**Kick-off: digital measuring wheel**

Road crews, surveyors' assistants and groundsmen pace out distances alone, on tarmac, gravel and grass. They need a digital measuring wheel that one person pushes along and reads at a glance. We plan 20,000 a year.

What it must do:
- Count forwards and backwards at up to 10 km/h, and show metres in steps of 0.1 m to at least 10 km. Error: no more than 0.5% over 100 m.
- Stow in the standard van locker, which is 700 x 360 x 120 mm inside. That size is fixed.
- Crews share their tools. The top of the handle must reach at least 880 mm above the ground with the tool upright, adjust over at least 280 mm, and hold at any height between. Setting it takes no tools and works in gloves.
- A set height must not slip under 150 N along the tool.
- Take a hand resting on the handle with 100 N, and a side push of 50 N at the tread while the tool is held just above the wheel.
- Park by itself on level ground, at every height setting.
- Weigh no more than 1.4 kg, ready for use.
- Run on household cells, changed without tools.
- Live outdoors: rain, mud and dust, then a hot van.

Works cost: no more than €15, packed.

We mould plastics, run small presses and assemble in house, with a toolroom and an electronics bench. Our usual suppliers cover castings, sheet metal, gears, rubber, turned parts, wirework, extrusions, springs, printing, circuit assembly, plating and painting.

Please bring a layout with the main sums, and say plainly where it falls short or needs a test.

The designer's answer:

**One metre a turn**

The locker settles the wheel. It is 360 mm deep, so a wheel of two metres a turn, 637 mm across, is out. Half a metre a turn would fit, but a small wheel drops further into every joint: across a 40 mm gap, a 159 mm wheel sinks 40²/(8 x 79.5) = 2.5 mm and a 318 mm one half of that. I take a radius of 159 mm, which rolls 2π x 159 = 999 mm a turn. Ten counts a turn then give the 0.1 m step without any gearing.

For the counting I weigh an optical disc against magnets and reed switches. The disc needs a clean gap and a lit sensor. Reed switches work through dirt and suit the cost aim. Five magnets on a rotor pass two switches, and each switch opens and closes once per magnet: ten edges a turn from each. The switches sit 90 degrees apart, one magnet pitch of 72 degrees plus a quarter, so the order of the edges gives the direction. At 10 km/h the wheel turns 2.8 times a second, which leaves about 18 ms between edges, enough to filter contact bounce.

**Wheel on one side, pole on the other**

A fork would need a second leg and a second bearing housing. I overhang the wheel instead: the axle runs in one drum, the carrier, which also holds the sensor and the foot of the pole. The price is a couple on the bearings. A 50 N push at a radius of 159 mm makes 8 N·m, and with the two 608 bearings 17 mm apart that is 470 N on each, against a static rating of about 1.3 kN. The 8 mm axle sees 8 N·m / 50 mm³ = 160 MPa at the front bearing. A 6 mm one would see about 375 MPa, too near yield for free-cutting steel.

The wheel is one ABS moulding, gated at the hub. Its five spokes are a 2.5 mm web with flanges both ways, which deepen from 14 mm near the rim to about 26 mm at the hub, so it leaves a plain two-part tool. The TPE tyre is moulded over a rib on the rim. The carrier is glass-filled nylon, because it holds pressed bearings and a riveted tube. Its nose runs inside the wheel's hub skirt to shed mud, and a floor with a grommet parts the drum from the pole; water that runs down the pole leaves by two drains outside the drum.

**Getting 280 mm of travel out of a 700 mm locker**

A folding pole offers only its two ends, not every height between. A telescope with two tubes is simplest, so I size it at the full 700 mm. The head takes 121 mm above the clamp, the clamp stands 27 mm over its tube, the sliding tube cannot go below about 296 mm because of the rivets, and its guide needs 30 mm. That leaves 700 - 121 - 27 - 296 - 30 = 226 mm: too little. Three tubes give 138.5 + 181 = 319.5 mm.

They are drawn 6063 aluminium, 29, 25 and 21 mm across with 1 mm walls. Together they weigh about 160 g; in steel they would weigh 300 g more and use up the whole mass limit. A hand of 100 N, 88 mm behind the pole, bends the smallest tube with 8.8 N·m / 300 mm³ = 29 MPa. A groove down one side, keyed in each collar, keeps the handle in line with the wheel. Acetal shells on the foot of each sliding tube fill the 1 mm gap, less 0.4 mm of play on the diameter.

Spring buttons in holes would give steps, and a twist collar is poor in wet gloves. I choose a flip lever with an eccentric cam. It drives a steel shoe and a hard nitrile pad against the tube, and passes centre by 12 degrees so that it stays shut. I estimate a squeeze of 450 N and a grip of about 265 N new. The same lever, shoe and pad serve both collars, which saves tools.

**A stand that folds flat**

One prop and the tyre make two points of contact, so the stand needs two feet. A single bent wire, 4.5 mm thick and 204 mm wide, gives both for little money. It pivots on the side of the pole away from the wheel, lies flat against it when stowed, and swings out 150 degrees. The tool then leans 15 degrees. It tips only if its centre of mass lies more than about 600 mm up the pole; with half the mass in the raised head at 945 mm and half at the hub at 159 mm, the centre would be at 552 mm.

A spring that crosses the pivot on the way holds both ends of the swing. With the head raised, the feet carry about 10 N and are pushed outwards with 10 N x sin 15° = 2.6 N. The spring alone resists with only 2.4 N there, so the bracket also gets springy cheeks with nubs that the legs click over.

**Head and cells**

The grip is 34 mm across. Two AA cells side by side need 29 mm, plus 2.8 mm of tray and 4.8 mm of shell, which is too wide. Two AAA cells fit, and give 3 V. Their door has a moulded spring latch for the thumb. The head is two ABS shells pulled sideways, with four studs that enter the wall of the top tube. A separate bezel carries the window, a silicone keypad, the board and a six-digit LCD, so the display is tested before it goes in.

**Making and assembling**

At 20,000 a year, moulds pay for every plastic piece but the window, which is cut from sheet. Collars, levers, carrier and bracket are glass-filled nylon; show parts are ABS. Tubes are sawn, drilled and anodised, the axle is turned, the stand's pins are headed, and the contacts and shoes come off progressive dies. Bearings, clips, rivets, screws, magnets, cells and LCD are bought.

The pole goes together first, from the top tube outwards, then pads, shoes and levers. Bracket and carrier, with bearings and sensor board fitted, slide on and are riveted. The stand follows, then the head: tray and tube into one shell, display, second shell, screws. Last, the tyred wheel with its axle slides through the bearings, and clip, rotor, second clip and cover close the drum.

**Against the brief**

- Accuracy: not shown yet. The roll is 0.1% off and the display step adds 0.1% over 100 m, which leaves 0.3% of the 0.5%, or 0.5 mm of radius. An ABS wheel grows by about 0.25% over 30 degrees, so heat, moulding tolerance and wear have to be summed, and the rim sized to suit. Tyre squash is to be tested.
- Range and step: met, 99,999.9 m by 0.1 m, against 10 km. The digits are 12 mm high; reading them at a glance in sun is to be tested. Speed and direction: to be tested; the two reed switches must be of one sensitivity class.
- Locker: met, about 667 x 320 x 92 mm with the stand stowed, inside 700 x 360 x 120 mm.
- Height: met, 987 mm (880 asked), with 319.5 mm (280 asked) of stepless travel above the stowed height. Use in gloves: to be tested.
- Slip at 150 N: missed for now. I expect 185 N once the pad has relaxed by 30%, but a wet tube or a long spell in a hot van could bring it under 150 N, and the model has no adjuster to win the grip back. Each clamp needs one before release. Its place between lever and pad, its travel and its lock have to be worked out, and grip tests on wet and heat-soaked tubes must then show 150 N without denting their 1 mm walls. A harder squeeze will make the lever stiffer in gloves.
- 100 N on the handle: the tube is sound, with 53 MPa even under a hand at the butt, 160 mm back, and a yield of about 170 MPa; the battery tray under a lasting load is to be tested.
- 50 N side push: axle and bearings hold by the sums, the axle at 160 MPa with a yield of about 400 MPa; the wheel, the pole's riveted foot and the moulded bearing and collar seats are to be tested.
- Parking: the balance is met by the sums at both ends of the travel, 552 of 600 mm at worst, and the head really weighs well under half; the stand's hold is to be tested. The weight works against spring and nubs, not a solid stop, and the feet can rock about 2 mm either way. The cheeks may come out stiff; their walls must then be thinned.
- Mass: met, 1.1 kg with cells, of the 1.4 kg allowed.
- Cells: met, two AAA behind a latch.
- Weather: missed for now. Seams and keys shed splashes, but the head is not sealed. It needs a gasket in its seams, and both boards a coat of lacquer; neither is in the model yet. A heat soak must also try the press fits.
- Cost: not costed, so the €15 stays open until parts, labour and packing are priced. Reed switches, the shared clamp parts, the wire stand and blind rivets serve it.

I also want samples of the hub cap's barbs, the stand spring's hooks and the link contact's temper.

design.py (build123d, millimetres) builds the pieces and their assembly, and ends with product, the parts list, where each made piece names the folder of its shop programs. Part 1 of 2:

FILE: design.py
import math
from functools import cache

from build123d import *


DRAFT, WALL = 0.6, 2.4
SCREW, SCREW_HEAD, PILOT, FILLED_PILOT, CLEAR, BOSS = 2.9, 5.5, 2.4, 2.6, 3.2, 6.2  # tapping screws; holes in ABS, in glass-filled nylon, and clear; bosses

# Wheel: z runs along the axle, from the middle of the tyre toward the pole
WHEEL_R, RIM_R, RIM_IN, TYRE_W, WEB = 159, 151.2, 147.8, 17, 2.5
SPOKES, SPOKE_W, WINDOW_R, ARROW_ANGLE = 5, 25, 127, 4
HUB_R, HUB_FRONT, HUB_BACK, HUB_WEB = 47.3, -7.5, 21, 4
HOOK_R, HOOK_W, BARB, BARB_RISE = 36, 8, 0.7, 0.35  # the cap's snap hooks
AXLE_D, AXLE_TIP, AXLE_END, COLLAR_D, SHOULDER = 8, -6.5, 57, 12, 22
THREAD_D, RELIEF_D, RELIEF, SPIGOT_D = 6, 4.4, (2.3, 4.3), 6
KNURL, SEAT_D = 0.04, 7.99  # oversize on the radius before knurling; the seat, g6, slides into the bearings by hand
CLIP, CLIP_SLOT = (6, 12, 0.7), (48.3, 49.05)  # DIN 6799, with 0.3 of end float
BEARINGS, BEARING_D, BEARING_W = (24, 41), 22, 7  # 608
DRUM_R, DRUM_FRONT, DRUM_BACK = 42, 16, 58
COVER_SCREWS = PolarLocations(37.5, 3, 30).local_locations
ROTOR_Z, MAGNET_R, MAGNETS = 50, 22, 5  # ten edges a turn, one for 0.1 m
SPIGOT_Z, SPIGOT_FLAT, SPIGOT_PLAY, ROTOR_H = 50.7, 2.25, 0.05, 4.7  # the rotor slides onto a flat
ROTOR_CLIP, ROTOR_SLOT = (4, 9, 0.7), (54.75, 55.5)  # DIN 6799
SOCKET_FLOOR, GROMMET_Z, GROMMET = 41, 37, (8, 1.5, 12, 1.8)  # a floor shuts the drum off from the pole; hole, panel, flange across and high
LEAD_D = 2.3  # the four bonded cores, where the grommet and the head grip them
MAGNET, REED_R = (4, 2), 25  # so small that a reed switch is open for half of each pitch
SENSOR_Z, SENSOR_R, SENSOR_SCREWS, BOARD_T = 44.4, (15.5, 31.5), [(-25, 7), (25, 7)], 1.6
CORES = (-5.4, -1.8, 1.8, 5.4)  # where the lead's cores are soldered
SENSOR_LEAD, SENSOR_RELIEF, RELIEF_HOLE = [(x, 25) for x in CORES], [(x, 28.5) for x in CORES], 1.4  # each core loops through a hole first

# Pole: heights over the floor; the tubes are drawn after extrusion, to within 0.08 outside and inside
POLE_Y, TUBES, TUBE_WALL, GROOVE, GROOVE_AT = 40, (29, 25, 21), 1, 1.5, 16.3
TUBE_FOOT, SOCKET_TOP, SLEEVE_R = 203, 247.5, 17
RIVETS, RIVET_HOLE, RIVET_GRIP, BULB = (211.5, 235, 258, 288), 4.1, 4.5, 5.8
COLLARS, COLLAR_H, COLLAR_SOCKET = (458.5, 505.5), 40, 13
PEG_SEAT = 3.5  # from the tube's face: the peg passes right through the wall
GUIDE_H, GUIDE_LIP, GUIDE_PLAY, STUDS, STUD_D = 30, 3.5, 0.4, (8, 22), 4  # the play is on the diameter
COLLAR_GAP = COLLARS[1] - COLLARS[0] - COLLAR_H  # pushed right in, the upper collar lands on the lower one
INNER_FOOT = RIVETS[-1] + 4.5 + GUIDE_LIP + COLLAR_GAP  # and the middle tube stays clear of the top rivet
PIN_OUT, LUG_R, LEVER_GAP, LEVER_R = 7.5, 4.6, 19, 20.3  # the lever's pin, from the outer tube's face
DIMPLES = [(230, 1.3), (245, 2.1), (259, 2.7)]  # angle, ball radius
CAM_R, CAM_THROW, CAM_PAST, CAM_ROOM, LEVER_OPEN = 3.3, 1.8, 12, 6, 90
CAM_REACH = CAM_R + CAM_THROW * math.cos(math.radians(CAM_PAST))
SHOE, SHOE_T, SHOE_UP = (3.9, 7.6, 13.8), 1, 2  # a steel channel between cam and pad, over the lever's middle
PAD, PAD_SUNK = (4.8, 5.5, 11.6), 0.75  # 90 Shore A; the shut lever squeezes it by a fifth, with about 450 N; drawn so far into the tube

# Stand: places on the bracket are (behind the pole's axis, over the socket)
BRACKET_H, CHEEK, PIVOT, SPRING_PEG, STOP_D = 52, 17.2, (21, 26), (-5, 25.5), 4.4
CHEEK_ROOT, NUB_ARM, NUB_D, NUB_H, NUB_SLOPE = 10, 21, 6, (1.05, 1.1), 35  # detents on the springy cheeks, stowed and parked, overlap the legs by 0.85 and 0.9
WIRE, LEG_X, FLAT, TAIL, PIN_D, PIN_HOLE = 4.5, 18.3, 55, 5, 4, 4.1
FLAT_T, FLAT_W = 0.4 * WIRE, 1.96 * WIRE
BRIDGE_Z, SWING, SPRING_ARM, SPRING_X = 504.5, 150, 44.5, -26.5
STAND_RUNS = [(33, 34, 10), (34.5, -168, 21), (25.5, 22.5, 10)]  # from the middle of the bridge: straight, bend, radius
ANKLE_R, SPRING_D, SPRING_WIRE, HOOK_SLOT = 8, 8, 1.2, 1.5
PEG_D, NECK = 5.2, 3.2  # the spring's hooks lie on necks of the peg and the pin

# Head: x forward, y up from the upper collar, z across
HEAD_Z, TUBE_IN, GRIP_HALF = COLLARS[1] + COLLAR_H, 54, 17
DECK_ANGLE = -9.5
DECK = Location((0, 81.5), DECK_ANGLE)  # the seam under the bezel
BAY = Location((-99.5, 80.5), -20)  # the seam over the battery door
# sections of the housing: rear, half width there, shoulder, half width, front, corner radius
FOOT, KNEE, TOP, KNEE_DEEP = (-15.2, 10, -12.5, 16.3, 17.5, 10), (-15.6, 21, -12.3, 30.3, 40.3, 14.5), (-49.3, 21, -16.5, 35, 43.8, 16), 21
# corners of the grip: on the parting, on the flat flank, radius
GRIP = [((-144.5, 122.5), (-140, 114), 5), ((-88, 108), (-89, 100), 250), ((-9, 76), (-9, 68), 1), ((-9, 17), (-9, 44), 1), ((-20.5, 22), (-19, 48), 3),
        ((-23.5, 36), (-25.5, 56.5), 12), ((-74, 63.5), (-75, 79), 250), ((-143.5, 89), (-134, 102), 13), ((-154.5, 78), (-149, 88.5), 3.5), ((-162.5, 89), (-153, 94), 7)]
GRIP_CROWN = [(0, 0), (0.45, 0.05), (0.72, 0.18), (0.9, 0.47), (1, 1)]  # share of the half width, share of the way to the flank
SHELL_SCREWS, WELL_D = [(16.5, 26), (-141, 105), (20, 52), (-58, 73), (-30, 52)], 9.4
SHELL_PLAY, SHELL_SLOT = 0.7, 1.2  # the shells shrink unlike: play round the middle screws and spigots, and along the slot at the butt
TUBE_STUDS, STUD_TIP, LEAD_GRIP = (10, 26), 7.5, 59  # studs enter the tube's wall and leave its bore to the lead, which a rib grips over it
CRADLES = [(-30, 26), (-60, 52)]  # rear end, height
BEZEL_SCREW, BEZEL_SEAT = (31, 28.8), 8
BEZEL_TOP, BEZEL_CROWN, BEZEL_WALL = [(-55, 3.3), (-8, 6.2), (31, 22.5), (45, 18)], (-48.3, 20.5, -16, 34, 34.5, 14), 2.2
KEYS, KEY_D = [(-16, -13), (-16, 0), (-16, 13), (-28, -6.5), (-28, 6.5)], 8
BOARD_TOP, BOARD_SCREWS = -4, [(27, -14), (27, 14), (-8, -24.5), (-8, 24.5)]
BOARD_EDGE = [(31.5, 19), (23, 21), (21, 29), (-12, 29), (-35, 15)]  # one side
LCD_X, LCD_Z, LCD_PINS, LCD_PITCH, LCD_ROW, LCD_HOLE = 9, 0, 16, 2.54, -13.27, 0.9
LCD_PAD, LCD_PAD_Y = (14, 4, LCD_Z - BOARD_TOP), 27  # foam tape carries the glass
VIEW, WINDOW, WINDOW_CORNER = (18, 56), (27, 61, 1), 2
DOOR_L, SCALLOPS, SCALLOP_FLOOR, SCALLOP_R = 55, (-14, 9), -3.4, (70, 16)  # radii across and along the grip
LATCH_W, LATCH_END, LATCH_TIP, THUMB_FLOOR = 12, 33.1, -7.6, -5.3  # the latch's tip stands flush, in a recess for the thumb
LATCH_CATCH, LATCH_LOOP, LATCH_BARB, DOOR_TAB = -3.15, 7, 1, -4.3  # it lets go at about 8 N
TRAY, TRAY_WALL, TRAY_AT, CELL_Y, CELL_Z = (53.5, 25.6, 9.7), 1.4, (-2.25, 12.2), 5.9, 6.6  # for two AAA cells, 10.5 x 44.5
STRIP, PLATE, BUTTON, CELL_L = 0.5, (10.2, 8.2), (1.8, 0.8), 44.3  # the contacts, with a button on each cell's axis
PIP_GAP, PIP_RECESS, CELL_COIL = 4.2, 0.6, (4.2, 0.4)  # only the 3.8 pip of an LR03 reaches a plus button; the springs (across, wire) bear on its 4.3 minus flat


def turned(*points):
    """The outline (radius, z), revolved."""
    with BuildPart() as body:
        with BuildSketch(Plane.XZ):
            Polygon(*points, align=None)
        revolve(axis=Axis.Z)
    return body.part


def ring(bore, outside, high):
    return turned((bore / 2, 0), (outside / 2, 0), (outside / 2, high), (bore / 2, high))


def peg(d, tip, root, angle=DRAFT):
    """A drafted boss or core pin along z, d across at its tip."""
    return turned((0, tip), (d / 2, tip), (d / 2 + abs(root - tip) * math.tan(math.radians(angle)), root), (0, root))


def drafted(sketch, height, angle=DRAFT):
    """A sketch in XY, extruded up or down; its walls lean in by the angle, or out if that is negative."""
    way = Vector(0, 0, height)
    prisms = [Solid.extrude(face, way) for face in sketch.faces()]
    return Part([p.draft([f for f in p.faces() if abs(f.normal_at().Z) < 0.5], Plane((0, 0, 0), z_dir=way), angle) for p in prisms])


def block(x0, x1, y0, y1, z0, z1, angle=0):
    """A box or rib that has these sizes at z0, and is drafted toward z1."""
    with BuildSketch() as plan:
        Polygon((x0, y0), (x1, y0), (x1, y1), (x0, y1), align=None)
    return Pos(0, 0, z0) * drafted(plan.sketch, z1 - z0, angle)


def pilot(mouth, floor, d=PILOT):
    """The cored hole for a tapping screw."""
    return peg(d, mouth, floor, -DRAFT)


def radial(radius, angle):
    return Vector(radius, 0).rotate(Axis.Z, angle)


# ---- Wheel and hub

def rim():
    half = TYRE_W / 2
    side = [(RIM_IN + 0.15, half), (RIM_R - 0.1, half), (RIM_R, 1.3), (RIM_R + 2.5, 1.2)]  # the rib keys the tyre
    return turned((RIM_IN, 0), *side, *[(r, -z) for r, z in side[::-1]])


@cache
def make_wheel():
    with BuildSketch() as windows:
        Circle(WINDOW_R)
        Circle(HUB_R - 10, mode=Mode.SUBTRACT)
        with PolarLocations(WINDOW_R / 2, SPOKES):
            Rectangle(WINDOW_R + 10, SPOKE_W, mode=Mode.SUBTRACT)
        fillet(windows.vertices(), 5)
    with BuildSketch() as flanges:
        offset(windows.sketch, WEB)
        add(windows.sketch, mode=Mode.SUBTRACT)
    with BuildSketch() as ribs:
        with PolarLocations((WINDOW_R + RIM_R) / 2, SPOKES, 180 / SPOKES):
            Rectangle(RIM_R - WINDOW_R - 3, 2)
    with BuildPart() as wheel:
        with BuildSketch():
            Circle(RIM_IN + 1)
            offset(windows.sketch, 1, mode=Mode.SUBTRACT)
        extrude(amount=WEB / 2, both=True)
        for side in (-1, 1):
            add(drafted(flanges.sketch, side * HUB_BACK))
            add(drafted(ribs.sketch, side * 6.5))
        add(turned((HUB_R - 1, -7), (RIM_R, -7), (RIM_R, 7), (WINDOW_R - 5, 7), (HUB_R - 1, HUB_BACK - 2)), mode=Mode.INTERSECT)  # spokes deepen toward the hub
        add(rim())
        inner, back = HUB_R - 2.7, HUB_WEB + WEB
        add(turned((AXLE_D / 2, HUB_WEB), (inner, HUB_WEB), (inner + 0.15, HUB_FRONT), (HUB_R - 0.1, HUB_FRONT), (HUB_R, 0), (HUB_R - 0.25, HUB_BACK),
                   (inner + 0.2, HUB_BACK), (inner, back), (7.3, back), (7.1, SHOULDER), (AXLE_D / 2, SHOULDER)))
        with PolarLocations(0, 12, 15):  # ribs take a side knock on the rim
            add(block(6, inner + 1, -0.9, 0.9, back, DRUM_FRONT - 1, DRAFT))
        with PolarLocations(HOOK_R - 1.4, 4):  # slots for the cap's hooks
            Box(2.8, HOOK_W + 0.4, 4 * back, mode=Mode.SUBTRACT)
        with BuildSketch(Plane.XY.offset(-WEB / 2)):  # the arrow marks the start of a run
            Polygon((100, -1.5), (118, -1.5), (118, -4), (134, 0), (118, 4), (118, 1.5), (100, 1.5), align=None)
        extrude(amount=-0.6)
    return wheel.part


def make_tyre():
    half = TYRE_W / 2
    with BuildPart() as tyre:
        add(turned((RIM_R - 1, -half), (WHEEL_R - 0.2, -half), (WHEEL_R, 0), (WHEEL_R - 0.2, half), (RIM_R - 1, half)))
        fillet([e for e in tyre.edges().filter_by(GeomType.CIRCLE) if RIM_R < e.radius < WHEEL_R - 0.1], 1.5)
        add(rim(), mode=Mode.SUBTRACT)
    return tyre.part


def make_hub_cap():
    """The barbs slope both ways: they take up tolerance, and the cap can be prised off to reach the nut."""
    catch = HUB_WEB + WEB
    with BuildPart() as hook:
        with BuildSketch(Plane.XZ):
            Polygon((-1.8, HUB_FRONT), (0, HUB_FRONT), (0, catch), (BARB, catch + BARB_RISE), (BARB - 0.05, catch + 1.2), (-0.6, catch + 4), (-1.5, catch + 4), align=None)
        extrude(amount=HOOK_W / 2, both=True)
        add(block(-3, 3, -HOOK_W / 2, HOOK_W / 2, HUB_FRONT, catch + 5, DRAFT), mode=Mode.INTERSECT)
    with BuildPart() as cap:
        add(peg(2 * HUB_R - 0.6, HUB_FRONT - WALL, HUB_FRONT))
        fillet(cap.edges().group_by(Axis.Z)[0], 1.5)
        with PolarLocations(HOOK_R, 4):
            add(hook.part)
    return cap.part


def make_axle():
    """Knurled under the wheel, with a flat for the rotor; the 8 mm seat is for 608 bearings."""
    def groove(radius, clip, slot):
        return [(radius, slot[0]), (clip[0] / 2, slot[0]), (clip[0] / 2, slot[1]), (radius, slot[1])]

    t, n, r, s, g = THREAD_D / 2, RELIEF_D / 2, AXLE_D / 2, SEAT_D / 2, (SPIGOT_D - SPIGOT_PLAY) / 2
    thread = [(t - 0.7, AXLE_TIP), (t, AXLE_TIP + 0.7), (t, RELIEF[0]), (n, RELIEF[0]), (n, RELIEF[1])]
    wheel_seat = [(r + KNURL - 0.3, RELIEF[1]), (r + KNURL, RELIEF[1] + 0.3), (r + KNURL, SHOULDER), (COLLAR_D / 2, SHOULDER), (COLLAR_D / 2, BEARINGS[0])]
    seat = [(s, BEARINGS[0]), *groove(s, CLIP, CLIP_SLOT), (s, SPIGOT_Z - 0.3), (s - 0.3, SPIGOT_Z)]
    spigot = [(g, SPIGOT_Z), *groove(g, ROTOR_CLIP, ROTOR_SLOT), (g, AXLE_END - 0.3), (g - 0.3, AXLE_END)]
    with BuildPart() as axle:
        add(turned((0, AXLE_TIP), *thread, *wheel_seat, *seat, *spigot, (0, AXLE_END)))
        add(block(SPIGOT_FLAT - SPIGOT_PLAY, r, -r, r, SPIGOT_Z, AXLE_END), mode=Mode.SUBTRACT)
    return axle.part


def drum_room():
    """With a flat under the grommet."""
    half = GROMMET[2] / 2 + 0.7
    return peg(2 * DRUM_R - 6.4, DRUM_FRONT + 2.8, DRUM_BACK) + block(-half, half, 30, SOCKET_FLOOR - GROMMET[1] + 0.2, DRUM_BACK, GROMMET_Z - half, DRAFT)


def socket_bore():
    """The room for the bottom tube in the carrier, a sump under it, and the grommet's hole."""
    sump = SOCKET_FLOOR + WHEEL_R - TUBE_FOOT
    with BuildPart() as bore:
        add(socket(TUBES[0], SOCKET_TOP - TUBE_FOOT))
        add(drafted(tube_section(TUBES[0] - 2 * TUBE_WALL), sump))
        with Locations((0, GROMMET_Z - POLE_Y)):
            add(peg(GROMMET[0], sump - 3, sump, 0))
    return Location((0, TUBE_FOOT - WHEEL_R, POLE_Y), (-90, 0, 180)) * bore.part


def drum_drain():
    return block(6, 11, -DRUM_R - 1, 6 - DRUM_R, DRUM_BACK, DRUM_BACK - 3)


def make_carrier():
    seat, inner = BEARING_D / 2 - 0.04, BEARINGS[1] + BEARING_W
    posts = [(at.position, DRUM_BACK) for at in COVER_SCREWS] + [(at, SENSOR_Z) for at in SENSOR_SCREWS]
    with BuildPart() as carrier:
        add(turned((0, DRUM_FRONT), (DRUM_R - 0.3, DRUM_FRONT), (DRUM_R, POLE_Y), (DRUM_R - 0.2, DRUM_BACK), (0, DRUM_BACK)))
        with BuildSketch(Plane.ZX.offset(SOCKET_TOP - WHEEL_R)):
            with Locations((POLE_Y, 0)):
                Circle(SLEEVE_R)
        extrude(amount=WHEEL_R - SOCKET_TOP + DRUM_R / 2)
        add(drum_room(), mode=Mode.SUBTRACT)
        add(socket_bore(), mode=Mode.SUBTRACT)
        add(peg(BEARING_D + 5, inner, DRUM_FRONT + 1))
        with Locations(COVER_SCREWS):  # ribs brace the bearings' boss
            add(block(-26, 0, -1, 1, DRUM_FRONT + 1, POLE_Y - 3, DRAFT))
        add(turned((0, DRUM_FRONT), (seat + 0.3, DRUM_FRONT), (seat, BEARINGS[0]), (seat, BEARINGS[0] + BEARING_W), (seat - 1.2, BEARINGS[0] + BEARING_W),
                   (seat - 1, BEARINGS[1]), (seat, BEARINGS[1]), (seat, inner), (0, inner)), mode=Mode.SUBTRACT)
        for at, top in posts:  # cored from the front
            with Locations(at):
                add(peg(7, top, DRUM_FRONT + 1))
                add(peg(3.8, top - 12, DRUM_FRONT), mode=Mode.SUBTRACT)
                add(pilot(top, top - 10, FILLED_PILOT), mode=Mode.SUBTRACT)
        add(drum_drain(), mode=Mode.SUBTRACT)
        with Locations((-11, SOCKET_FLOOR), (11, SOCKET_FLOOR)):  # what runs down the pole leaves the sump outside the drum
            add(block(-1.5, 1.5, -0.4, 3.6, POLE_Y + 3, DRUM_BACK, -DRAFT), mode=Mode.SUBTRACT)
        with Locations(*[Location((0, z - WHEEL_R, POLE_Y - SLEEVE_R), (180, 0, 0)) for z in RIVETS[:2]]):
            add(rivet_hole(), mode=Mode.SUBTRACT)
    return carrier.part


def make_carrier_cover():
    with BuildPart() as cover:
        add(peg(2 * DRUM_R - 0.5, WALL, 0))
        fillet(cover.edges().group_by(Axis.Z)[-1], 1.2)
        add(turned((DRUM_R - 4.8, 0), (DRUM_R - 3.3, 0), (DRUM_R - 3.4, -2), (DRUM_R - 4.7, -2)))  # the lip stands behind the seam
        add(Pos(0, 0, -DRUM_BACK) * drum_drain(), mode=Mode.SUBTRACT)
        with Locations(COVER_SCREWS):
            add(peg(8, 0, -3), mode=Mode.SUBTRACT)
            Hole(CLEAR / 2)
    return cover.part


def make_rotor():
    d, high = MAGNET
    with BuildPart() as rotor:
        add(peg(2 * MAGNET_R + 10, high + 2, high))
        add(peg(SPIGOT_D + 5, SPIGOT_Z - ROTOR_Z, ROTOR_H))
        with BuildSketch():
            Circle(SPIGOT_D / 2)
            split(bisect_by=Plane.YZ.offset(SPIGOT_FLAT), keep=Keep.BOTTOM)
        extrude(amount=ROTOR_H, mode=Mode.SUBTRACT)
        with PolarLocations(MAGNET_R, MAGNETS):
            add(peg(d + 3, 0, high))
            add(peg(d + 0.2, high, 0, 0), mode=Mode.SUBTRACT)
    return rotor.part


def make_sensor_board():
    with BuildPart() as board:
        with BuildSketch():
            Circle(SENSOR_R[1])
            Circle(SENSOR_R[0], mode=Mode.SUBTRACT)
            split(bisect_by=Plane.ZX)
            with Locations(SENSOR_SCREWS):
                Circle(CLEAR / 2, mode=Mode.SUBTRACT)
            with Locations(SENSOR_RELIEF):
                Circle(RELIEF_HOLE / 2, mode=Mode.SUBTRACT)
        extrude(amount=BOARD_T)
    return board.part


# ---- Pole

def tube_section(d):
    """Round, with a groove in front; all sizes nest."""
    with BuildSketch() as section:
        Circle(d / 2)
        with Locations((0, -GROOVE_AT)):
            Circle(GROOVE_AT - d / 2 + GROOVE, mode=Mode.SUBTRACT)
        fillet(section.vertices().group_by(Axis.Y)[0], 0.8)
    return section.sketch


def socket(d, depth, key=6):
    """A drafted room for a tube, from its floor up or down; the key and two straight ribs hold the tube."""
    with BuildSketch() as relief:
        Circle(d / 2 + 0.1)
        with Locations((0, -d / 2)):
            Rectangle(key, 6, mode=Mode.SUBTRACT)
        with PolarLocations(d / 2, 2, 30, 240):
            Rectangle(3, 1.2, mode=Mode.SUBTRACT)
    with BuildPart() as room:
        extrude(tube_section(d), amount=depth, dir=(0, 0, 1))
        add(drafted(relief.sketch, depth, -DRAFT))
    return room.part


def rivet_hole():
    """With a flat under the head; z points out of the sleeve."""
    flat = TUBES[0] / 2 - GROOVE - TUBE_WALL + RIVET_GRIP - SLEEVE_R
    return turned((0, -6), (RIVET_HOLE / 2, -6), (RIVET_HOLE / 2, flat), (4.4, flat), (4.9, 0.5), (0, 0.5))


# length, and the holes: height, the way that they face (0 is +x), diameter
STUD_HOLES = [(z, way, STUD_D) for z in STUDS for way in (0, 180)]
BOTTOM_L, MIDDLE_L = COLLARS[0] + COLLAR_SOCKET - TUBE_FOOT, COLLARS[1] + COLLAR_SOCKET - INNER_FOOT
TOP_FOOT = INNER_FOOT + GUIDE_LIP + 1
TUBE_CUTS = [(BOTTOM_L, [(z - TUBE_FOOT, -90, RIVET_HOLE) for z in RIVETS] + [(BOTTOM_L - COLLAR_SOCKET / 2, 90, 3)]),
             (MIDDLE_L, STUD_HOLES + [(MIDDLE_L - COLLAR_SOCKET / 2, 90, 3)]),
             (HEAD_Z + TUBE_IN - TOP_FOOT, STUD_HOLES + [(HEAD_Z + y - TOP_FOOT, way, BOSS + 0.2) for y in TUBE_STUDS for way in (-90, 90)])]


def tube(size):
    length, holes = TUBE_CUTS[size]
    with BuildPart() as piece:
        with BuildSketch():
            add(tube_section(TUBES[size]))
            add(tube_section(TUBES[size] - 2 * TUBE_WALL), mode=Mode.SUBTRACT)
        extrude(amount=length)
        for z, way, d in holes:
            with BuildSketch(Plane((0, 0, z), z_dir=radial(1, way))):
                Circle(d / 2)
            extrude(amount=TUBES[size], mode=Mode.SUBTRACT)
    return piece.part


def make_bottom_tube():
    return tube(0)


def make_middle_tube():
    return tube(1)


def make_top_tube():
    return tube(2)

def guide(d):
    """One of two shells on the foot of a sliding tube; the outer tube keeps its studs in their holes. z points away from the axis.
    Their lips meet under the sawn edge, as a funnel for the lead."""
    r, out = d / 2, d / 2 + TUBE_WALL - GUIDE_PLAY / 2
    with BuildPart() as shell:
        with BuildSketch():
            Polygon((r - 2.8, 0), (r - 2.8, -0.9), (r - 0.3, -GUIDE_LIP), (r + 0.45, -GUIDE_LIP), (out, -1.5), (out, GUIDE_H), (r, GUIDE_H), (r, 0), align=None)
        revolve(axis=-Axis.Y, revolution_arc=180)
        add([block(-d, d, 0, GUIDE_H, 0, 0.2 * d), block(r - 0.7, d, -d, 0, 0, 0.2 * d), block(-d, 0.7 - r, -d, 0, 0, 0.2 * d)], mode=Mode.SUBTRACT)  # clear of the outer tube's ridge
        with Locations(*[(0, y) for y in STUDS]):
            add(peg(STUD_D - 0.2, d / 2 - TUBE_WALL + 0.1, d / 2 + 0.3, 0))
    return shell.part


def make_middle_guide():
    return guide(TUBES[1])


def make_top_guide():
    return guide(TUBES[2])


def collar_bore(d):
    """A socket for the outer tube, and over its shoulder a keyed guide for the inner one."""
    with BuildPart() as bore:
        with Locations((0, 0, COLLAR_SOCKET)):
            add(socket(d - 0.09, -COLLAR_SOCKET, key=4.5))
        with Locations((0, 0, COLLAR_H)):
            add(drafted(tube_section(d - 3.7), COLLAR_SOCKET - COLLAR_H, -DRAFT))
        with Locations((0, -GROOVE_AT)):  # at the top the key runs close in the inner tube's groove
            add(peg(2 * (GROOVE_AT + GROOVE + 2 - 0.06) - d, COLLAR_H, COLLAR_SOCKET, -DRAFT), mode=Mode.SUBTRACT)
    return bore.part


def lever_room(d):
    """Between the lugs, with the window that guides the shoe; the pad has room to bulge across the pole."""
    between = block(-LEVER_GAP / 2, LEVER_GAP / 2, -12, 12, 0, 45, -DRAFT)
    wide, high = SHOE[1] / 2 + 0.07, SHOE[2] / 2 + 0.07
    window = block(SHOE_UP - high, SHOE_UP + high, -wide, wide, -6, 0, -DRAFT)
    return Location((CAM_ROOM - d / 2 - PIN_OUT, 0, COLLAR_H / 2), (0, -90, 0)) * (between + window)


def collar_blank(d):
    """As moulded."""
    r, pin, lug = d / 2 + 2.5, -d / 2 - PIN_OUT, (COLLAR_H - LEVER_GAP) / 2
    with BuildSketch() as plan:
        Circle(r)
        with Locations((pin, 0)):
            Circle(LUG_R)
            Polygon((0, -LUG_R), (CAM_ROOM + 2, -8), (CAM_ROOM + 2, 8), (0, LUG_R), align=None)
        with Locations((0, -r - 6)):  # a flute follows the tube's groove
            Circle(7, mode=Mode.SUBTRACT)
    with BuildPart() as piece:
        add(drafted(plan.sketch, COLLAR_H))
        add(block(-3.5, 3.5, r - 2, d / 2 + PEG_SEAT + 0.05, 0, COLLAR_SOCKET - 2, DRAFT))  # seat of the peg
        add([collar_bore(d), lever_room(d)], mode=Mode.SUBTRACT)
        for end, way in ((0, 1), (COLLAR_H, -1)):  # the lugs are cored
            add(block(pin + 3.3, pin + 5.5, -3.6, 3.6, end, end + way * (lug - 2), DRAFT), mode=Mode.SUBTRACT)
            with Locations((pin, 0)):
                add(peg(2.6, end + way * (lug + 1), end), mode=Mode.SUBTRACT)
    return piece.part


def collar(d):
    with BuildPart() as piece:
        add(collar_blank(d))
        with Locations((-d / 2 - PIN_OUT, 0)):
            Hole(1.5)
        with BuildSketch(Plane.ZX):
            with Locations((COLLAR_SOCKET / 2, 0)):
                Circle(1.5)
        extrude(amount=d, mode=Mode.SUBTRACT)
    return piece.part


def make_lower_collar():
    return collar(TUBES[0])


def make_upper_collar():
    return collar(TUBES[1])


def make_lever():
    """About its pin, shut: the cam stands past centre and the heel lies on the collar; open, the finger behind the pin does."""
    neck, tip = LEVER_GAP / 2 - 0.2, 19.5
    with BuildSketch() as plan:
        with Locations((LEVER_R - 5, 0)):
            Circle(LEVER_R)
            Circle(LEVER_R - 3, mode=Mode.SUBTRACT)
        Polygon((-5, 0), (-5, -LEVER_R), (LEVER_R - 5, -LEVER_R), (LEVER_R - 5, 0), align=None, mode=Mode.INTERSECT)
        with Locations((LEVER_R - 5, -LEVER_R)):
            Rectangle(8, 3, align=Align.MIN)
        Polygon((-5, 0), (-2.5, -6.6), (CAM_ROOM, -6.6), (CAM_ROOM, -4.8), (2.5, -4.8), (0, 3), (-3.9, 3), (-4.1, CAM_ROOM), (-5.4, CAM_ROOM), (-5.4, 3), align=None)
        with Locations(radial(CAM_THROW, CAM_PAST)):
            Circle(CAM_R)
    with BuildPart() as lever:
        add(drafted(plan.sketch, 16))
        add(turned((0, 0), (30, 0), (30, 15.5), (20, 13.9), (8, neck - 0.9), (3, neck - 0.9), (2.8, neck), (0, neck)), mode=Mode.INTERSECT)  # the paddle widens
        with BuildSketch(Plane.XZ):
            with Locations((tip - 60, 0)):
                Circle(60)
        extrude(amount=30, both=True, mode=Mode.INTERSECT)
        add(peg(3.1, 0, neck), mode=Mode.SUBTRACT)
        mirror(about=Plane.XY)
        for angle, r in DIMPLES:  # for the thumb, growing toward the tip
            with Locations(Vector(LEVER_R - 5, 0) + radial(LEVER_R + 0.8 * r, angle)):
                Sphere(r, mode=Mode.SUBTRACT)
    return lever.part


def make_brake_shoe():
    """The cam slides on its back; its flanges hold the pad and run in the collar's window."""
    deep, wide, high = SHOE
    with BuildPart() as shoe:
        with BuildSketch(Plane.XZ):
            with Locations((deep, 0)):
                RectangleRounded(2 * deep, high, 2 * SHOE_T)
                RectangleRounded(2 * (deep - SHOE_T), high - 2 * SHOE_T, SHOE_T, mode=Mode.SUBTRACT)
            split(bisect_by=Plane.YZ.offset(deep), keep=Keep.BOTTOM)
        extrude(amount=wide / 2, both=True)
    return shoe.part


def make_brake_pad():
    with BuildPart() as pad:
        Box(PAD[0] + 1, *PAD[1:], align=(Align.MIN, Align.CENTER, Align.CENTER))
        with Locations((PAD[0] + TUBES[1] / 2, 0)):
            Cylinder(TUBES[1] / 2, PAD[2], mode=Mode.SUBTRACT)
    return pad.part


# ---- Stand

STOP_OFF = (FLAT_W + STOP_D) / 2 + 0.12
STOPS = [Vector(PIVOT) + Vector(-STOP_OFF, 21), Vector(PIVOT) + Vector(STOP_OFF, 24).rotate(Axis.Z, -SWING)]  # stowed and parked
NUB_OFF = (FLAT_W + NUB_D) / 2 - 0.25  # the foot of each nub reaches under the leg, so that its slope meets the edge
NUBS = [Vector(PIVOT) + Vector(NUB_OFF, NUB_ARM), Vector(PIVOT) + Vector(-NUB_OFF, NUB_ARM).rotate(Axis.Z, -SWING)]


def hook_groove():
    """Round the front half of the spring's peg, where the hook bears through all of the swing."""
    with BuildPart() as groove:
        with BuildSketch(Plane.YZ.offset(SPRING_X)):
            with Locations(SPRING_PEG):
                Rectangle(60, 2 * PEG_D)
                Circle(NECK / 2, mode=Mode.SUBTRACT)
                Polygon((0, -NECK / 2), (30, -5), (30, 5), (0, NECK / 2), align=None, mode=Mode.SUBTRACT)
            split(bisect_by=Plane.YZ.offset(SPRING_PEG[0] + PEG_D), keep=Keep.BOTTOM)
        extrude(amount=HOOK_SLOT / 2, both=True)
    return groove.part


def make_bracket():
    """At each end of the swing the legs ride over a nub on each cheek, which springs aside, and lie between it and a stop."""
    with BuildPart() as bracket:
        with BuildSketch(Plane.YZ):
            with BuildLine():
                FilletPolyline((0, 0), (17.5, 0), (21, -2.5), (32, -2.5), (42.5, 11), (31.5, PIVOT[1] + 2), (31.5, BRACKET_H), (0, BRACKET_H), radius=3)
                Line((0, BRACKET_H), (0, 0))
            make_face()
        extrude(amount=CHEEK, both=True)
        with Locations(Rot(-90, 0, 0)):
            add(block(2.6 - CHEEK, CHEEK - 2.6, -70, 10, 0, 45, -DRAFT), mode=Mode.SUBTRACT)
        Cylinder(SLEEVE_R, BRACKET_H, align=(Align.CENTER, Align.CENTER, Align.MIN))
        with Locations(Plane.YZ):
            for side in (-1, 1):
                with Locations(STOPS):
                    add([peg(STOP_D, side * 19.4, side * (CHEEK - 1), 0), peg(STOP_D, side * 19.4, side * 21, -22)])
                for at, high in zip(NUBS, NUB_H):
                    with Locations(at):
                        add(peg(NUB_D, side * CHEEK, side * (CHEEK + high), NUB_SLOPE - 90))
            with Locations(SPRING_PEG):
                add(peg(PEG_D, SPRING_X - 2.5, -12))
            with Locations(PIVOT):
                Hole(PIN_HOLE / 2)
        add(hook_groove(), mode=Mode.SUBTRACT)
        with Locations((0, 0, BRACKET_H / 2)):
            add([socket(TUBES[0], side * BRACKET_H / 2) for side in (-1, 1)], mode=Mode.SUBTRACT)
        with Locations(*[Location((0, -SLEEVE_R, z - SOCKET_TOP), (90, 0, 0)) for z in RIVETS[2:]]):
            add(rivet_hole(), mode=Mode.SUBTRACT)
    return bracket.part


def stand_path():
    """One side's centre line, from the middle of the bridge to the tail under the pivot, which is the origin."""
    with BuildLine() as path:
        at, way = Vector(0, BRIDGE_Z - SOCKET_TOP - PIVOT[1]), 0
        for straight, bend, radius in STAND_RUNS:
            run = PolarLine(at, straight, way)
            at, way = JernArc(run @ 1, run % 1, radius, bend) @ 1, way + bend
        ankle = math.radians(-90 - way)
        leg = PolarLine(at, (at.X - LEG_X - ANKLE_R * (1 - math.cos(ankle))) / math.sin(ankle), way)
        Line(JernArc(leg @ 1, leg % 1, ANKLE_R, -90 - way) @ 1, (LEG_X, -TAIL))
    return path.wire()


def make_stand():
    path, top = stand_path(), FLAT - TAIL
    with BuildPart() as stand:
        with BuildSketch(Plane(path @ 0, z_dir=path % 0)):
            Circle(WIRE / 2)
        sweep(path=path)
        add(block(0, 2 * LEG_X, -2 * TAIL, top + 1.2 * WIRE, -WIRE, WIRE), mode=Mode.SUBTRACT)
        with BuildSketch(Plane.XZ.offset(-top).shift_origin((LEG_X, top, 0))) as flat:
            RectangleRounded(FLAT_T, FLAT_W, 0.4)
        with BuildSketch(Plane.XZ.offset(-top - 1.2 * WIRE).shift_origin((LEG_X, top + 1.2 * WIRE, 0))):
            Circle(WIRE / 2)
        loft()
        extrude(flat.sketch, amount=FLAT)
        with Locations(*[Location((0, y, 0), (0, 90, 0)) for y in (0, SPRING_ARM)]):
            Cylinder(PIN_HOLE / 2, 3 * LEG_X, mode=Mode.SUBTRACT)
        mirror(about=Plane.YZ)
    return stand.part


PIN_SEAT = LEG_X + FLAT_T / 2
PIN_CLIP = (3.2, 7, 0.6)  # DIN 6799
# place, width, diameter: for the clip and for the spring's hook
PIN_GROOVES = [(2 * PIN_SEAT + 0.05, PIN_CLIP[2] + 0.05, PIN_CLIP[0]), (PIN_SEAT - SPRING_X - HOOK_SLOT / 2, HOOK_SLOT, NECK)]
PIVOT_PIN, SPRING_PIN = (41, PIN_D - 0.05, 6.5, 3.2), (49, PIN_D, 6, 1.8)  # length, shank, head across and high; the legs turn on the first with 0.15 of play


def pin_outline(length, d, head, high):
    return [(0, -length), (d / 2 - 0.4, -length), (d / 2, 0.4 - length), (d / 2, 0),
            (head / 2, 0), (head / 2, 0.4 * high), (0.4 * head, 0.78 * high), (0.22 * head, high), (0, high)]


def stand_pin(sizes):
    with BuildPart() as pin:
        add(turned(*pin_outline(*sizes)))
        for at, w, d in PIN_GROOVES:
            with Locations((0, 0, -at - w)):
                add(ring(d, 2 * PIN_D, w), mode=Mode.SUBTRACT)
    return pin.part


def make_pivot_pin():
    return stand_pin(PIVOT_PIN)


def make_spring_pin():
    return stand_pin(SPRING_PIN)


SPRING_FROM = Vector(SPRING_X, POLE_Y + SPRING_PEG[0], SOCKET_TOP + SPRING_PEG[1])
SPRING_TO = Vector(SPRING_X, POLE_Y + PIVOT[0], SOCKET_TOP + PIVOT[1] + SPRING_ARM)
SPRING_WAY = (SPRING_TO - SPRING_FROM).normalized()
SPRING_START = SPRING_FROM - SPRING_WAY * (NECK / 2 + SPRING_WIRE)
SPRING_L = (SPRING_TO - SPRING_START).length + NECK / 2 + SPRING_WIRE  # over the hooks


def make_stand_spring():
    mean = SPRING_D - SPRING_WIRE
    with BuildPart() as spring:
        with Locations((0, 0, mean)):
            add(ring(mean - SPRING_WIRE, SPRING_D, SPRING_L - 2 * mean))
        with Locations(*[Location((0, 0, z), (90, 0, 0)) for z in (SPRING_D / 2, SPRING_L - SPRING_D / 2)]):
            Torus(mean / 2, SPRING_WIRE / 2)
    return spring.part


# ---- Head

ACROSS = Rot(-90, 0, 0)  # from the head's frame to one with z up
ON_DECK, IN_BAY = DECK * ACROSS, BAY * Pos(TRAY_AT) * Rot(90, 0, 0)


def head_corners(row, inset, rear_inset):
    """The near side of a section through the housing, from rear to front; its ends lean for draft."""
    rear, narrow, shoulder, half, front, _ = row
    rear, front, half = rear + rear_inset, front - inset, half - inset
    return [(rear, 0), (rear + 0.6, 0.7 * inset - narrow), (shoulder + 0.6 * inset + 0.1 * rear_inset, -half), (front - 0.8, -half), (front, 0)]


def head_section(row, inset, rear_inset):
    corners = head_corners(row, inset, rear_inset)
    with BuildLine() as section:
        FilletPolyline(corners, radius=(2, 2, row[-1] - inset))
        Line(corners[-1], corners[0])
    return section.wire()


@cache
def housing(inset=0):
    """The near half of the housing, or of the room that lies so far inside it."""
    return Solid.make_loft([Pos(0, inset) * Rot(-91, 0, 0) * head_section(FOOT, inset, inset),
                            ON_DECK * Pos(0, 0, inset / 2 - KNEE_DEEP) * head_section(KNEE, inset, inset),
                            ON_DECK * head_section(TOP, inset, 1.75 * inset)], ruled=True)


@cache
def grip(inset=0):
    """The near half of the grip, or of its room: outlines that blend from the parting to the flank."""
    levels = []
    for out, blend in GRIP_CROWN:
        corners = [Vector(edge) * (1 - blend) + Vector(flank) * blend for edge, flank, _ in GRIP]
        ways = [(b - a).normalized().rotate(Axis.Z, -90) for a, b in zip(corners[-1:] + corners, corners)]
        corners = [c + (a + b) * (inset * (1 - 0.75 * blend) / (1 + a.dot(b))) for c, a, b in zip(corners, ways, ways[1:] + ways)]
        with BuildLine() as level:
            FilletPolyline(*corners, radius=[r * (1 - 0.5 * blend) * (1 - inset / 8) for *_, r in GRIP], close=True)
        levels.append(Pos(0, 0, out * (GRIP_HALF - inset)) * level.wire())
    return Solid.make_loft(levels)


def over_deck():
    return ON_DECK * block(TOP[0] - 0.1, 90, -70, 0, 0, 70)


def door_gap():
    return BAY * block(-DOOR_L / 2, DOOR_L / 2, -20, 0, 0, 60, -DRAFT)


def latch_gap():
    return BAY * block(DOOR_L / 2 - 1, LATCH_END + 0.1, -12, -1, 0, LATCH_W / 2 + 0.4, DRAFT)


def thumb_recess(grow=0):
    """Across the grip, in front of the door; the latch catches on the wall behind it."""
    with BuildSketch() as side:
        Polygon((27, THUMB_FLOOR + grow), (36.5 + grow / 2, THUMB_FLOOR + grow), (45 + 1.5 * grow, -14), (27, -14), align=None)
    return BAY * drafted(side.sketch, 20, -DRAFT)


def tube_gap():
    with BuildPart() as gap:
        with Locations(Location((0, -3, 0), (-90, 0, 0))):
            Cylinder(TUBES[2] / 2, TUBE_IN + 3, align=(Align.CENTER, Align.CENTER, Align.MIN))
    return gap.part


def screw_recess(grow=0):
    """At the front corner, open to the side, under the seat of the bezel's screw."""
    with BuildPart() as recess:
        with BuildSketch():
            Circle(3.3 + grow)
            Polygon((3.3 + grow, 0), (-3.3 - grow, 0), (-5 - grow, -15), (5 + grow, -15), align=None)
        extrude(amount=-40)
    return ON_DECK * Location((BEZEL_SCREW[0], -BEZEL_SCREW[1], grow - BEZEL_SEAT)) * recess.part


@cache
def mid_wall():
    return housing(WALL / 2) + grip(WALL / 2)


@cache
def shell(boss_d):
    """The near shell, with ribs and bosses but without their holes."""
    with BuildPart() as inside:
        with Locations(SHELL_SCREWS):
            add(peg(boss_d, 0, 36))
        for x, y in CRADLES:  # they hold the tube and tie the grip to the housing
            add(block(x, 45, y - 0.6, y + 0.6, 0, 36, -DRAFT))
        add(tube_gap(), mode=Mode.SUBTRACT)
        with Locations(*[(0, y) for y in TUBE_STUDS]):
            add(peg(BOSS, STUD_TIP, 36))
            add(pilot(STUD_TIP, 36, 3.2), mode=Mode.SUBTRACT)
        add(block(-8, 8, LEAD_GRIP - 0.6, LEAD_GRIP + 0.6, 0, 36, -DRAFT))
        with Locations(Location((0, LEAD_GRIP), (90, 0, 0))):
            Cylinder(LEAD_D / 2, 4, mode=Mode.SUBTRACT)
        add([thumb_recess(2), BAY * block(-DOOR_L / 2 - 2.6, -DOOR_L / 2 - 1.2, -8, DOOR_TAB + 1.8, 4.2, 12)])  # and a rib beside the door's tab
        with Locations(BAY * Pos(TRAY_AT[0], 0)):  # ribs round the battery tray
            for side in (-1, 1):
                with Locations((side * (TRAY[0] / 2 - 1.5), 1.5)):  # a ledge over the whole slot keeps the contacts in
                    add(block(-1.5, 1.5, -0.8, 0.8, 8.3, 20, -DRAFT))
                with Locations((side * (TRAY[0] / 2 + 1), 8)):
                    add(block(-4, 4, -0.6, 0.6, 8.3, 20, -DRAFT))
                with Locations((side * 14, TRAY_AT[1])):
                    add(block(-0.6, 0.6, -2, 4, 0, 20, -DRAFT))
            add(block(-TRAY[0] / 2 - 0.2, TRAY[0] / 2 + 0.2, TRAY_AT[1] - TRAY[2] - 0.2, TRAY_AT[1] + 0.2, 0, TRAY[1] / 2 + 0.1, DRAFT), mode=Mode.SUBTRACT)
        with Locations(DECK):  # ledges over the bezel's tab and under the board's keys
            add(block(TOP[0] - 4, TOP[0], -0.3, 4, 0, 12, -DRAFT))
            add(block(-27, -25.6, -10, BOARD_TOP - BOARD_T - 0.1, 11, 36, -DRAFT))
        add(screw_recess(1.8))
        with Locations(ON_DECK * Pos(BEZEL_SCREW[0], -BEZEL_SCREW[1])):
            add(peg(6.6, -BEZEL_SEAT, 0, 0))
            add(block(-3.3, 3.3, -8, 0, -BEZEL_SEAT, 0))
        add(mid_wall(), mode=Mode.INTERSECT)
    with BuildPart() as half:
        add([housing(), grip()])
        add([housing(WALL), grip(WALL), tube_gap()], mode=Mode.SUBTRACT)
        add(inside.part)
        add([over_deck(), door_gap(), latch_gap(), thumb_recess(), screw_recess(), DECK * block(TOP[0] - 3.2, -40, -2.2, 0.05, 0, 4.2)], mode=Mode.SUBTRACT)
        with Locations(ON_DECK * Pos(BEZEL_SCREW[0], -BEZEL_SCREW[1])):
            add(peg(CLEAR, -BEZEL_SEAT, 0), mode=Mode.SUBTRACT)
    return half.part


def levelled(part):
    """Turned so that the bezel's seat is level."""
    return part.rotate(Axis.Z, -DECK_ANGLE, transform=True)


def make_near_shell():
    with BuildPart() as near:
        add(shell(BOSS))
        with Locations(SHELL_SCREWS):  # spigots enter the far shell
            add(peg(BOSS, -1.5, 0, 0))
            add(pilot(-1.5, 11), mode=Mode.SUBTRACT)
    return levelled(near.part)


def make_far_shell():
    """Built as the near one's twin, and mirrored. The socket beside the tube locates it, and a slot at the butt keeps it in line."""
    first, butt, *middle = map(Vector, SHELL_SCREWS)
    with BuildPart() as far:
        add(shell(WELL_D))
        for d, play, z, deep, angle in ((BOSS, 0.1, 0, 1.5, 0), (SCREW, CLEAR - SCREW, 0, 4, 0), (SCREW_HEAD, 0.3, 4, 32, -DRAFT)):  # spigot, shank, head
            with BuildSketch(mode=Mode.PRIVATE) as holes:
                with Locations(first):
                    Circle((d + play) / 2)
                with Locations(butt):
                    SlotCenterToCenter(SHELL_SLOT, d + play, rotation=(butt - first).get_angle(Vector(1, 0)))
                with Locations(middle):
                    Circle((d + SHELL_PLAY) / 2)
            add(Pos(0, 0, z) * drafted(holes.sketch, deep, angle), mode=Mode.SUBTRACT)
        mirror(about=Plane.XY, mode=Mode.REPLACE)
    return levelled(far.part)


@cache
def bezel_body(inset=0):
    """The bezel's outside, or the room that lies so far inside it."""
    with BuildPart() as body:
        for row, z in ((TOP, 0), (BEZEL_CROWN, 25)):
            near, r = head_corners(row, inset, inset), row[-1] - inset
            with BuildSketch(Plane.XY.offset(z)):
                with BuildLine():
                    FilletPolyline(near + [(x, -y) for x, y in near[3:0:-1]], radius=(60, 2, 2, r, 60, r, 2, 2), close=True)
                make_face()
        loft()
        with BuildSketch(Plane.XZ) as side:
            with Locations((0, -1.05 * inset)):
                Polygon((-55, -5), (45, -5), *BEZEL_TOP[::-1], align=None)
            fillet(side.vertices().sort_by(Axis.X)[2:4], 10)
        extrude(amount=50, both=True, mode=Mode.INTERSECT)
        if not inset:
            tops = body.faces().filter_by(lambda face: face.normal_at().Z > 0.7)
            fillet([edge for edge in tops.edges() if sum(edge in face.edges() for face in tops) == 1], 1.3)
    return body.part


SLOPE = math.degrees(math.atan2(BEZEL_TOP[2][1] - BEZEL_TOP[1][1], BEZEL_TOP[2][0] - BEZEL_TOP[1][0]))
ON_FACE = Location((BEZEL_TOP[1][0], 0, BEZEL_TOP[1][1]), (0, -SLOPE, 0)) * Pos(20, 0, -WINDOW[2])  # the window's seat
MAT_TOP = BOARD_TOP + 2.5


def view_well(grow=0):
    x = LCD_X + 1.25
    return block(x - VIEW[0] / 2 - grow, x + VIEW[0] / 2 + grow, -VIEW[1] / 2 - grow, VIEW[1] / 2 + grow, LCD_Z + 3.4, 30, -1)

def make_bezel():
    corners = [(BEZEL_SCREW[0], side * BEZEL_SCREW[1]) for side in (-1, 1)]
    with BuildPart() as inside:
        add(view_well(1.8))
        with Locations(KEYS):
            add(peg(KEY_D + 3.6, MAT_TOP, 8))
        with Locations(BOARD_SCREWS):
            add(peg(BOSS, BOARD_TOP, 25))
        with Locations(corners):
            add(peg(BOSS, 0, 25))
        add(bezel_body(1.2) + block(-45, 40, -31, 31, BOARD_TOP, 0), mode=Mode.INTERSECT)
    with BuildSketch() as frame:  # round the window, it steps up from the face
        RectangleRounded(WINDOW[0] + 5.6, WINDOW[1] + 4.2, WINDOW_CORNER + 2)
    with BuildPart() as bezel:
        add([bezel_body(), ON_FACE * Pos(-0.3, 0, WINDOW[2] - 0.2) * drafted(frame.sketch, 1, 40)])
        add(bezel_body(BEZEL_WALL), mode=Mode.SUBTRACT)
        add(inside.part)
        add(block(TOP[0] - 3, TOP[0] + 2.2, -4, 4, 0, -2, DRAFT))  # the tab hooks under the grip
        add(view_well(), mode=Mode.SUBTRACT)
        with BuildSketch(ON_FACE * Pos(-0.2, 0)):
            RectangleRounded(WINDOW[0] + 0.7, WINDOW[1] + 0.3, WINDOW_CORNER)
        extrude(amount=3, dir=(0, 0, 1), mode=Mode.SUBTRACT)
        with Locations(KEYS):
            add(peg(KEY_D + 0.5, MAT_TOP, 8), mode=Mode.SUBTRACT)
        for places, mouth, floor in ((BOARD_SCREWS[:2], BOARD_TOP, 17), (BOARD_SCREWS[2:], BOARD_TOP, 4.5), (corners, 0, 10)):
            with Locations(places):
                add(pilot(mouth, floor), mode=Mode.SUBTRACT)
    return bezel.part


def make_window():
    with BuildPart() as window:
        with BuildSketch():
            RectangleRounded(*WINDOW[:2], WINDOW_CORNER)
        extrude(amount=WINDOW[2])
    return window.part


def make_lcd_pad():
    with BuildPart() as pad:
        Box(*LCD_PAD, align=(Align.CENTER, Align.CENTER, Align.MIN))
    return pad.part


def make_keypad():
    with BuildPart() as keypad:
        with BuildSketch(Plane.XY.offset(BOARD_TOP)) as mat:
            Polygon((-9.5, -20), (-9.5, 20), (-20, 20), (-34.5, 12), (-34.5, -12), (-20, -20), align=None)
            fillet(mat.vertices(), 3)
        extrude(amount=MAT_TOP - BOARD_TOP)
        for x, y in KEYS:
            with Locations((x, y)):
                add(peg(KEY_D + 2.6, MAT_TOP - 0.6, BOARD_TOP, 3), mode=Mode.SUBTRACT)  # leaves a skirt that returns the key
                add(peg(KEY_D - 0.2, 7.7 + 0.06 * x, MAT_TOP))
                add(peg(3, BOARD_TOP + 1.75, MAT_TOP))  # stands just clear of the switch
            with Locations((x, y, MAT_TOP)):  # the bezel squeezes this bead flat
                add(ring(KEY_D + 2.4, KEY_D + 3.4, 0.35))
        fillet([e for e in keypad.edges().filter_by(GeomType.CIRCLE) if e.center().Z > 5], 1)
    return keypad.part


LCD_HOLES = [(LCD_X + LCD_ROW, (i - (LCD_PINS - 1) / 2) * LCD_PITCH) for i in range(LCD_PINS)]
LEAD_PINS, SUPPLY_PINS = [(26, y) for y in (-3, -1, 1, 3)], [(3, 23), (5, 23)]  # JST PH headers under the board


def make_main_board():
    with BuildPart() as board:
        with BuildSketch():
            Polygon(*BOARD_EDGE, *[(x, -y) for x, y in BOARD_EDGE[::-1]], align=None)
            with Locations(BOARD_SCREWS):
                Circle(CLEAR / 2, mode=Mode.SUBTRACT)
            with Locations(LCD_HOLES):
                Circle(LCD_HOLE / 2, mode=Mode.SUBTRACT)
        extrude(amount=BOARD_T)
    return board.part


def door_body(inset):
    half = DOOR_L / 2 - 0.2 - inset
    with BuildPart() as body:
        add((BAY * ACROSS).inverse() * grip(inset))
        add(block(-half, half, -20, 1, -0.2, -12, DRAFT), mode=Mode.INTERSECT)
        with Locations(*[Location((x, 0, SCALLOP_FLOOR + SCALLOP_R[0]), (0, 90, 0)) for x in SCALLOPS]):  # for the fingers
            Torus(sum(SCALLOP_R), SCALLOP_R[1] + inset, rotation=(0, 0, 180), mode=Mode.SUBTRACT)
        mirror(about=Plane.XZ)
    return body.part


def make_battery_door():
    catch, top, barb, end = LATCH_CATCH, LATCH_LOOP, LATCH_BARB, DOOR_L / 2
    with BuildPart() as latch:  # a loop that springs, with a barb and a tip for the thumb; the door's end stops it
        with BuildSketch(Plane.XZ.shift_origin((LATCH_END, 0, 0))):
            with BuildLine():
                Polyline((-7.6, top), (-7.75, -1), (-5.82, -1), (-5.6, top))
                RadiusArc((-5.6, top), (-3.2, top), 1.2)
                Polyline((-3.2, top), (-2, catch), (-1.8, LATCH_TIP), (-0.1, LATCH_TIP), (0, catch), (barb, catch), (barb - 0.05, catch + 0.5), (-0.6, catch + 5), (-1.2, top))
                RadiusArc((-1.2, top), (-7.6, top), -3.2)
            make_face()
        extrude(amount=LATCH_W / 2, both=True)
        add(block(0, 40, -LATCH_W / 2, LATCH_W / 2, -0.2, 12, DRAFT) + block(0, 40, -LATCH_W / 2, LATCH_W / 2, -0.2, -12, DRAFT), mode=Mode.INTERSECT)
    with BuildPart() as door:
        add(door_body(0))
        add(door_body(2), mode=Mode.SUBTRACT)
        add(latch.part)
        add(block(-end - 2.5, 1 - end, -4, 4, DOOR_TAB, DOOR_TAB + 1.6, DRAFT))  # the tab hooks into the grip
        with Locations(*[(x, 0) for x in SCALLOPS]):  # ribs keep the cells in
            add(block(-0.7, 0.7, -8, 8, -1.7, TRAY_AT[1] - CELL_Z - 5.5, DRAFT))
    return door.part


CONTACT_X = TRAY[0] / 2 - TRAY_WALL - 0.1  # the contacts' backs
PIP_X = CONTACT_X - STRIP - BUTTON[1]
COIL_L = CONTACT_X - STRIP + PIP_X - CELL_L


def finger_scoop():
    return Location((0, 0, 18.5), (90, 0, 0)) * peg(30, -TRAY[1] / 2, TRAY[1] / 2, 0)


def make_battery_tray():
    """The cells stand proud of its rim, and lie bare at the scoops."""
    (l, w), t, face = (TRAY[0] / 2, TRAY[1] / 2), TRAY_WALL, PIP_X - PIP_RECESS
    with BuildPart() as tray:
        add(block(-l, l, -w, w, TRAY[2], 0, DRAFT))
        add(block(t - l, l - t, t - w, w - t, TRAY[2], t, DRAFT), mode=Mode.SUBTRACT)
        with PolarLocations(0, 2):
            for y0, y1 in ((CELL_Y + PIP_GAP / 2, w - 1), (4 - CELL_Y, CELL_Y - PIP_GAP / 2), (1 - w, -4 - CELL_Y)):  # ribs form the contacts' slot, and bar a reversed cell
                add(block(face - 0.05, face + 1, y0, y1, t, TRAY[2] - 0.3, DRAFT))
            for bar in ((15, 20, CELL_Y - 0.6, CELL_Y + 0.6), (16.9, 18.1, CELL_Y - 2.5, CELL_Y + 2.5), (-16.9, -15.7, CELL_Y - 2.5, CELL_Y + 2.5)):  # plus and minus
                add(block(*bar, t, t - 0.3), mode=Mode.SUBTRACT)
        add(block(-face, l - 1, -0.6, 0.6, t, CELL_Z - 3, DRAFT))  # parts the cells
        add(block(face, l - 1, -0.7, 0.7, t, TRAY[2] - 0.3, DRAFT))  # and the terminals
        add(finger_scoop(), mode=Mode.SUBTRACT)
        with Locations((CONTACT_X - 0.45, -CELL_Y), (CONTACT_X - 0.45, CELL_Y)):
            Box(1, 3.6, 2 * t, mode=Mode.SUBTRACT)
    return tray.part


def contact_hole(tag):
    return (0, -4.2 if tag else PLATE[1] / 2)


def contact_plate(cells, tag):
    with BuildSketch() as plate:
        Rectangle(PLATE[0] + cells[-1] - cells[0], PLATE[1], align=(Align.CENTER, Align.MIN))
        if tag:
            Rectangle(3.2, 6, align=(Align.CENTER, Align.MAX))
        fillet(plate.vertices(), 0.3)
    return plate.sketch


def contact(cells, tag):
    """A plate with a button for each cell, which meets its pip or centres its spring; a terminal has a solder tag."""
    d, high = BUTTON
    with BuildPart() as piece:
        with BuildSketch():
            add(contact_plate(cells, tag))
            with Locations(contact_hole(tag)):
                Circle(0.75, mode=Mode.SUBTRACT)
        extrude(amount=STRIP)
        with Locations(*[(x, CELL_Z - TRAY_WALL) for x in cells]):
            add(peg(d, STRIP + high, STRIP, 45))
            add(peg(d, high, 0, 45), mode=Mode.SUBTRACT)
    return piece.part


def make_terminal():
    return contact([0], True)


def make_link_contact():
    return contact([-CELL_Y, CELL_Y], False)


def make_cell_spring():
    return ring(CELL_COIL[0] - 2 * CELL_COIL[1], CELL_COIL[0], COIL_L)


# ---- Bought parts

def make_screw(length):
    with BuildPart() as screw:
        add(turned((0, -length), (0.3, -length), (SCREW / 2, 2.3 - length), (SCREW / 2, 0), (SCREW_HEAD / 2, 0), (SCREW_HEAD / 2, 2.4), (0, 2.4)))
        fillet(screw.edges().group_by(Axis.Z)[-1], 1.2)
        with PolarLocations(0, 2, angular_range=180):
            add(block(-1.4, 1.4, -0.3, 0.3, 1, 3), mode=Mode.SUBTRACT)
    return screw.part


def make_nut():
    with BuildPart() as nut:
        with BuildSketch():
            RegularPolygon(5, 6, major_radius=False)
        extrude(amount=5.2)
        add(turned((0, 5.2), (4.7, 5.2), (4, 7), (0, 7)))
        Hole(THREAD_D / 2)
    return nut.part


def make_clip(groove, outside, thick):
    with BuildPart() as clip:
        add(ring(groove, outside, thick))
        add(block(0, outside, -0.42 * groove, 0.42 * groove, 0, thick), mode=Mode.SUBTRACT)
    return clip.part


def make_rivet():
    with BuildPart() as rivet:
        with BuildSketch(Plane.XZ):
            with BuildLine():
                Polyline((4.2, 0.6), (4.2, 0), (2, 0), (2, -RIVET_GRIP), (BULB / 2, -RIVET_GRIP - 0.6), (BULB / 2, -RIVET_GRIP - 2.6),
                         (2, -RIVET_GRIP - 4), (0, -RIVET_GRIP - 4), (0, 0), (1.2, 0), (1.2, 1.7))
                RadiusArc((1.2, 1.7), (4.2, 0.6), 6)
            make_face()
        revolve(axis=Axis.Z)
    return rivet.part
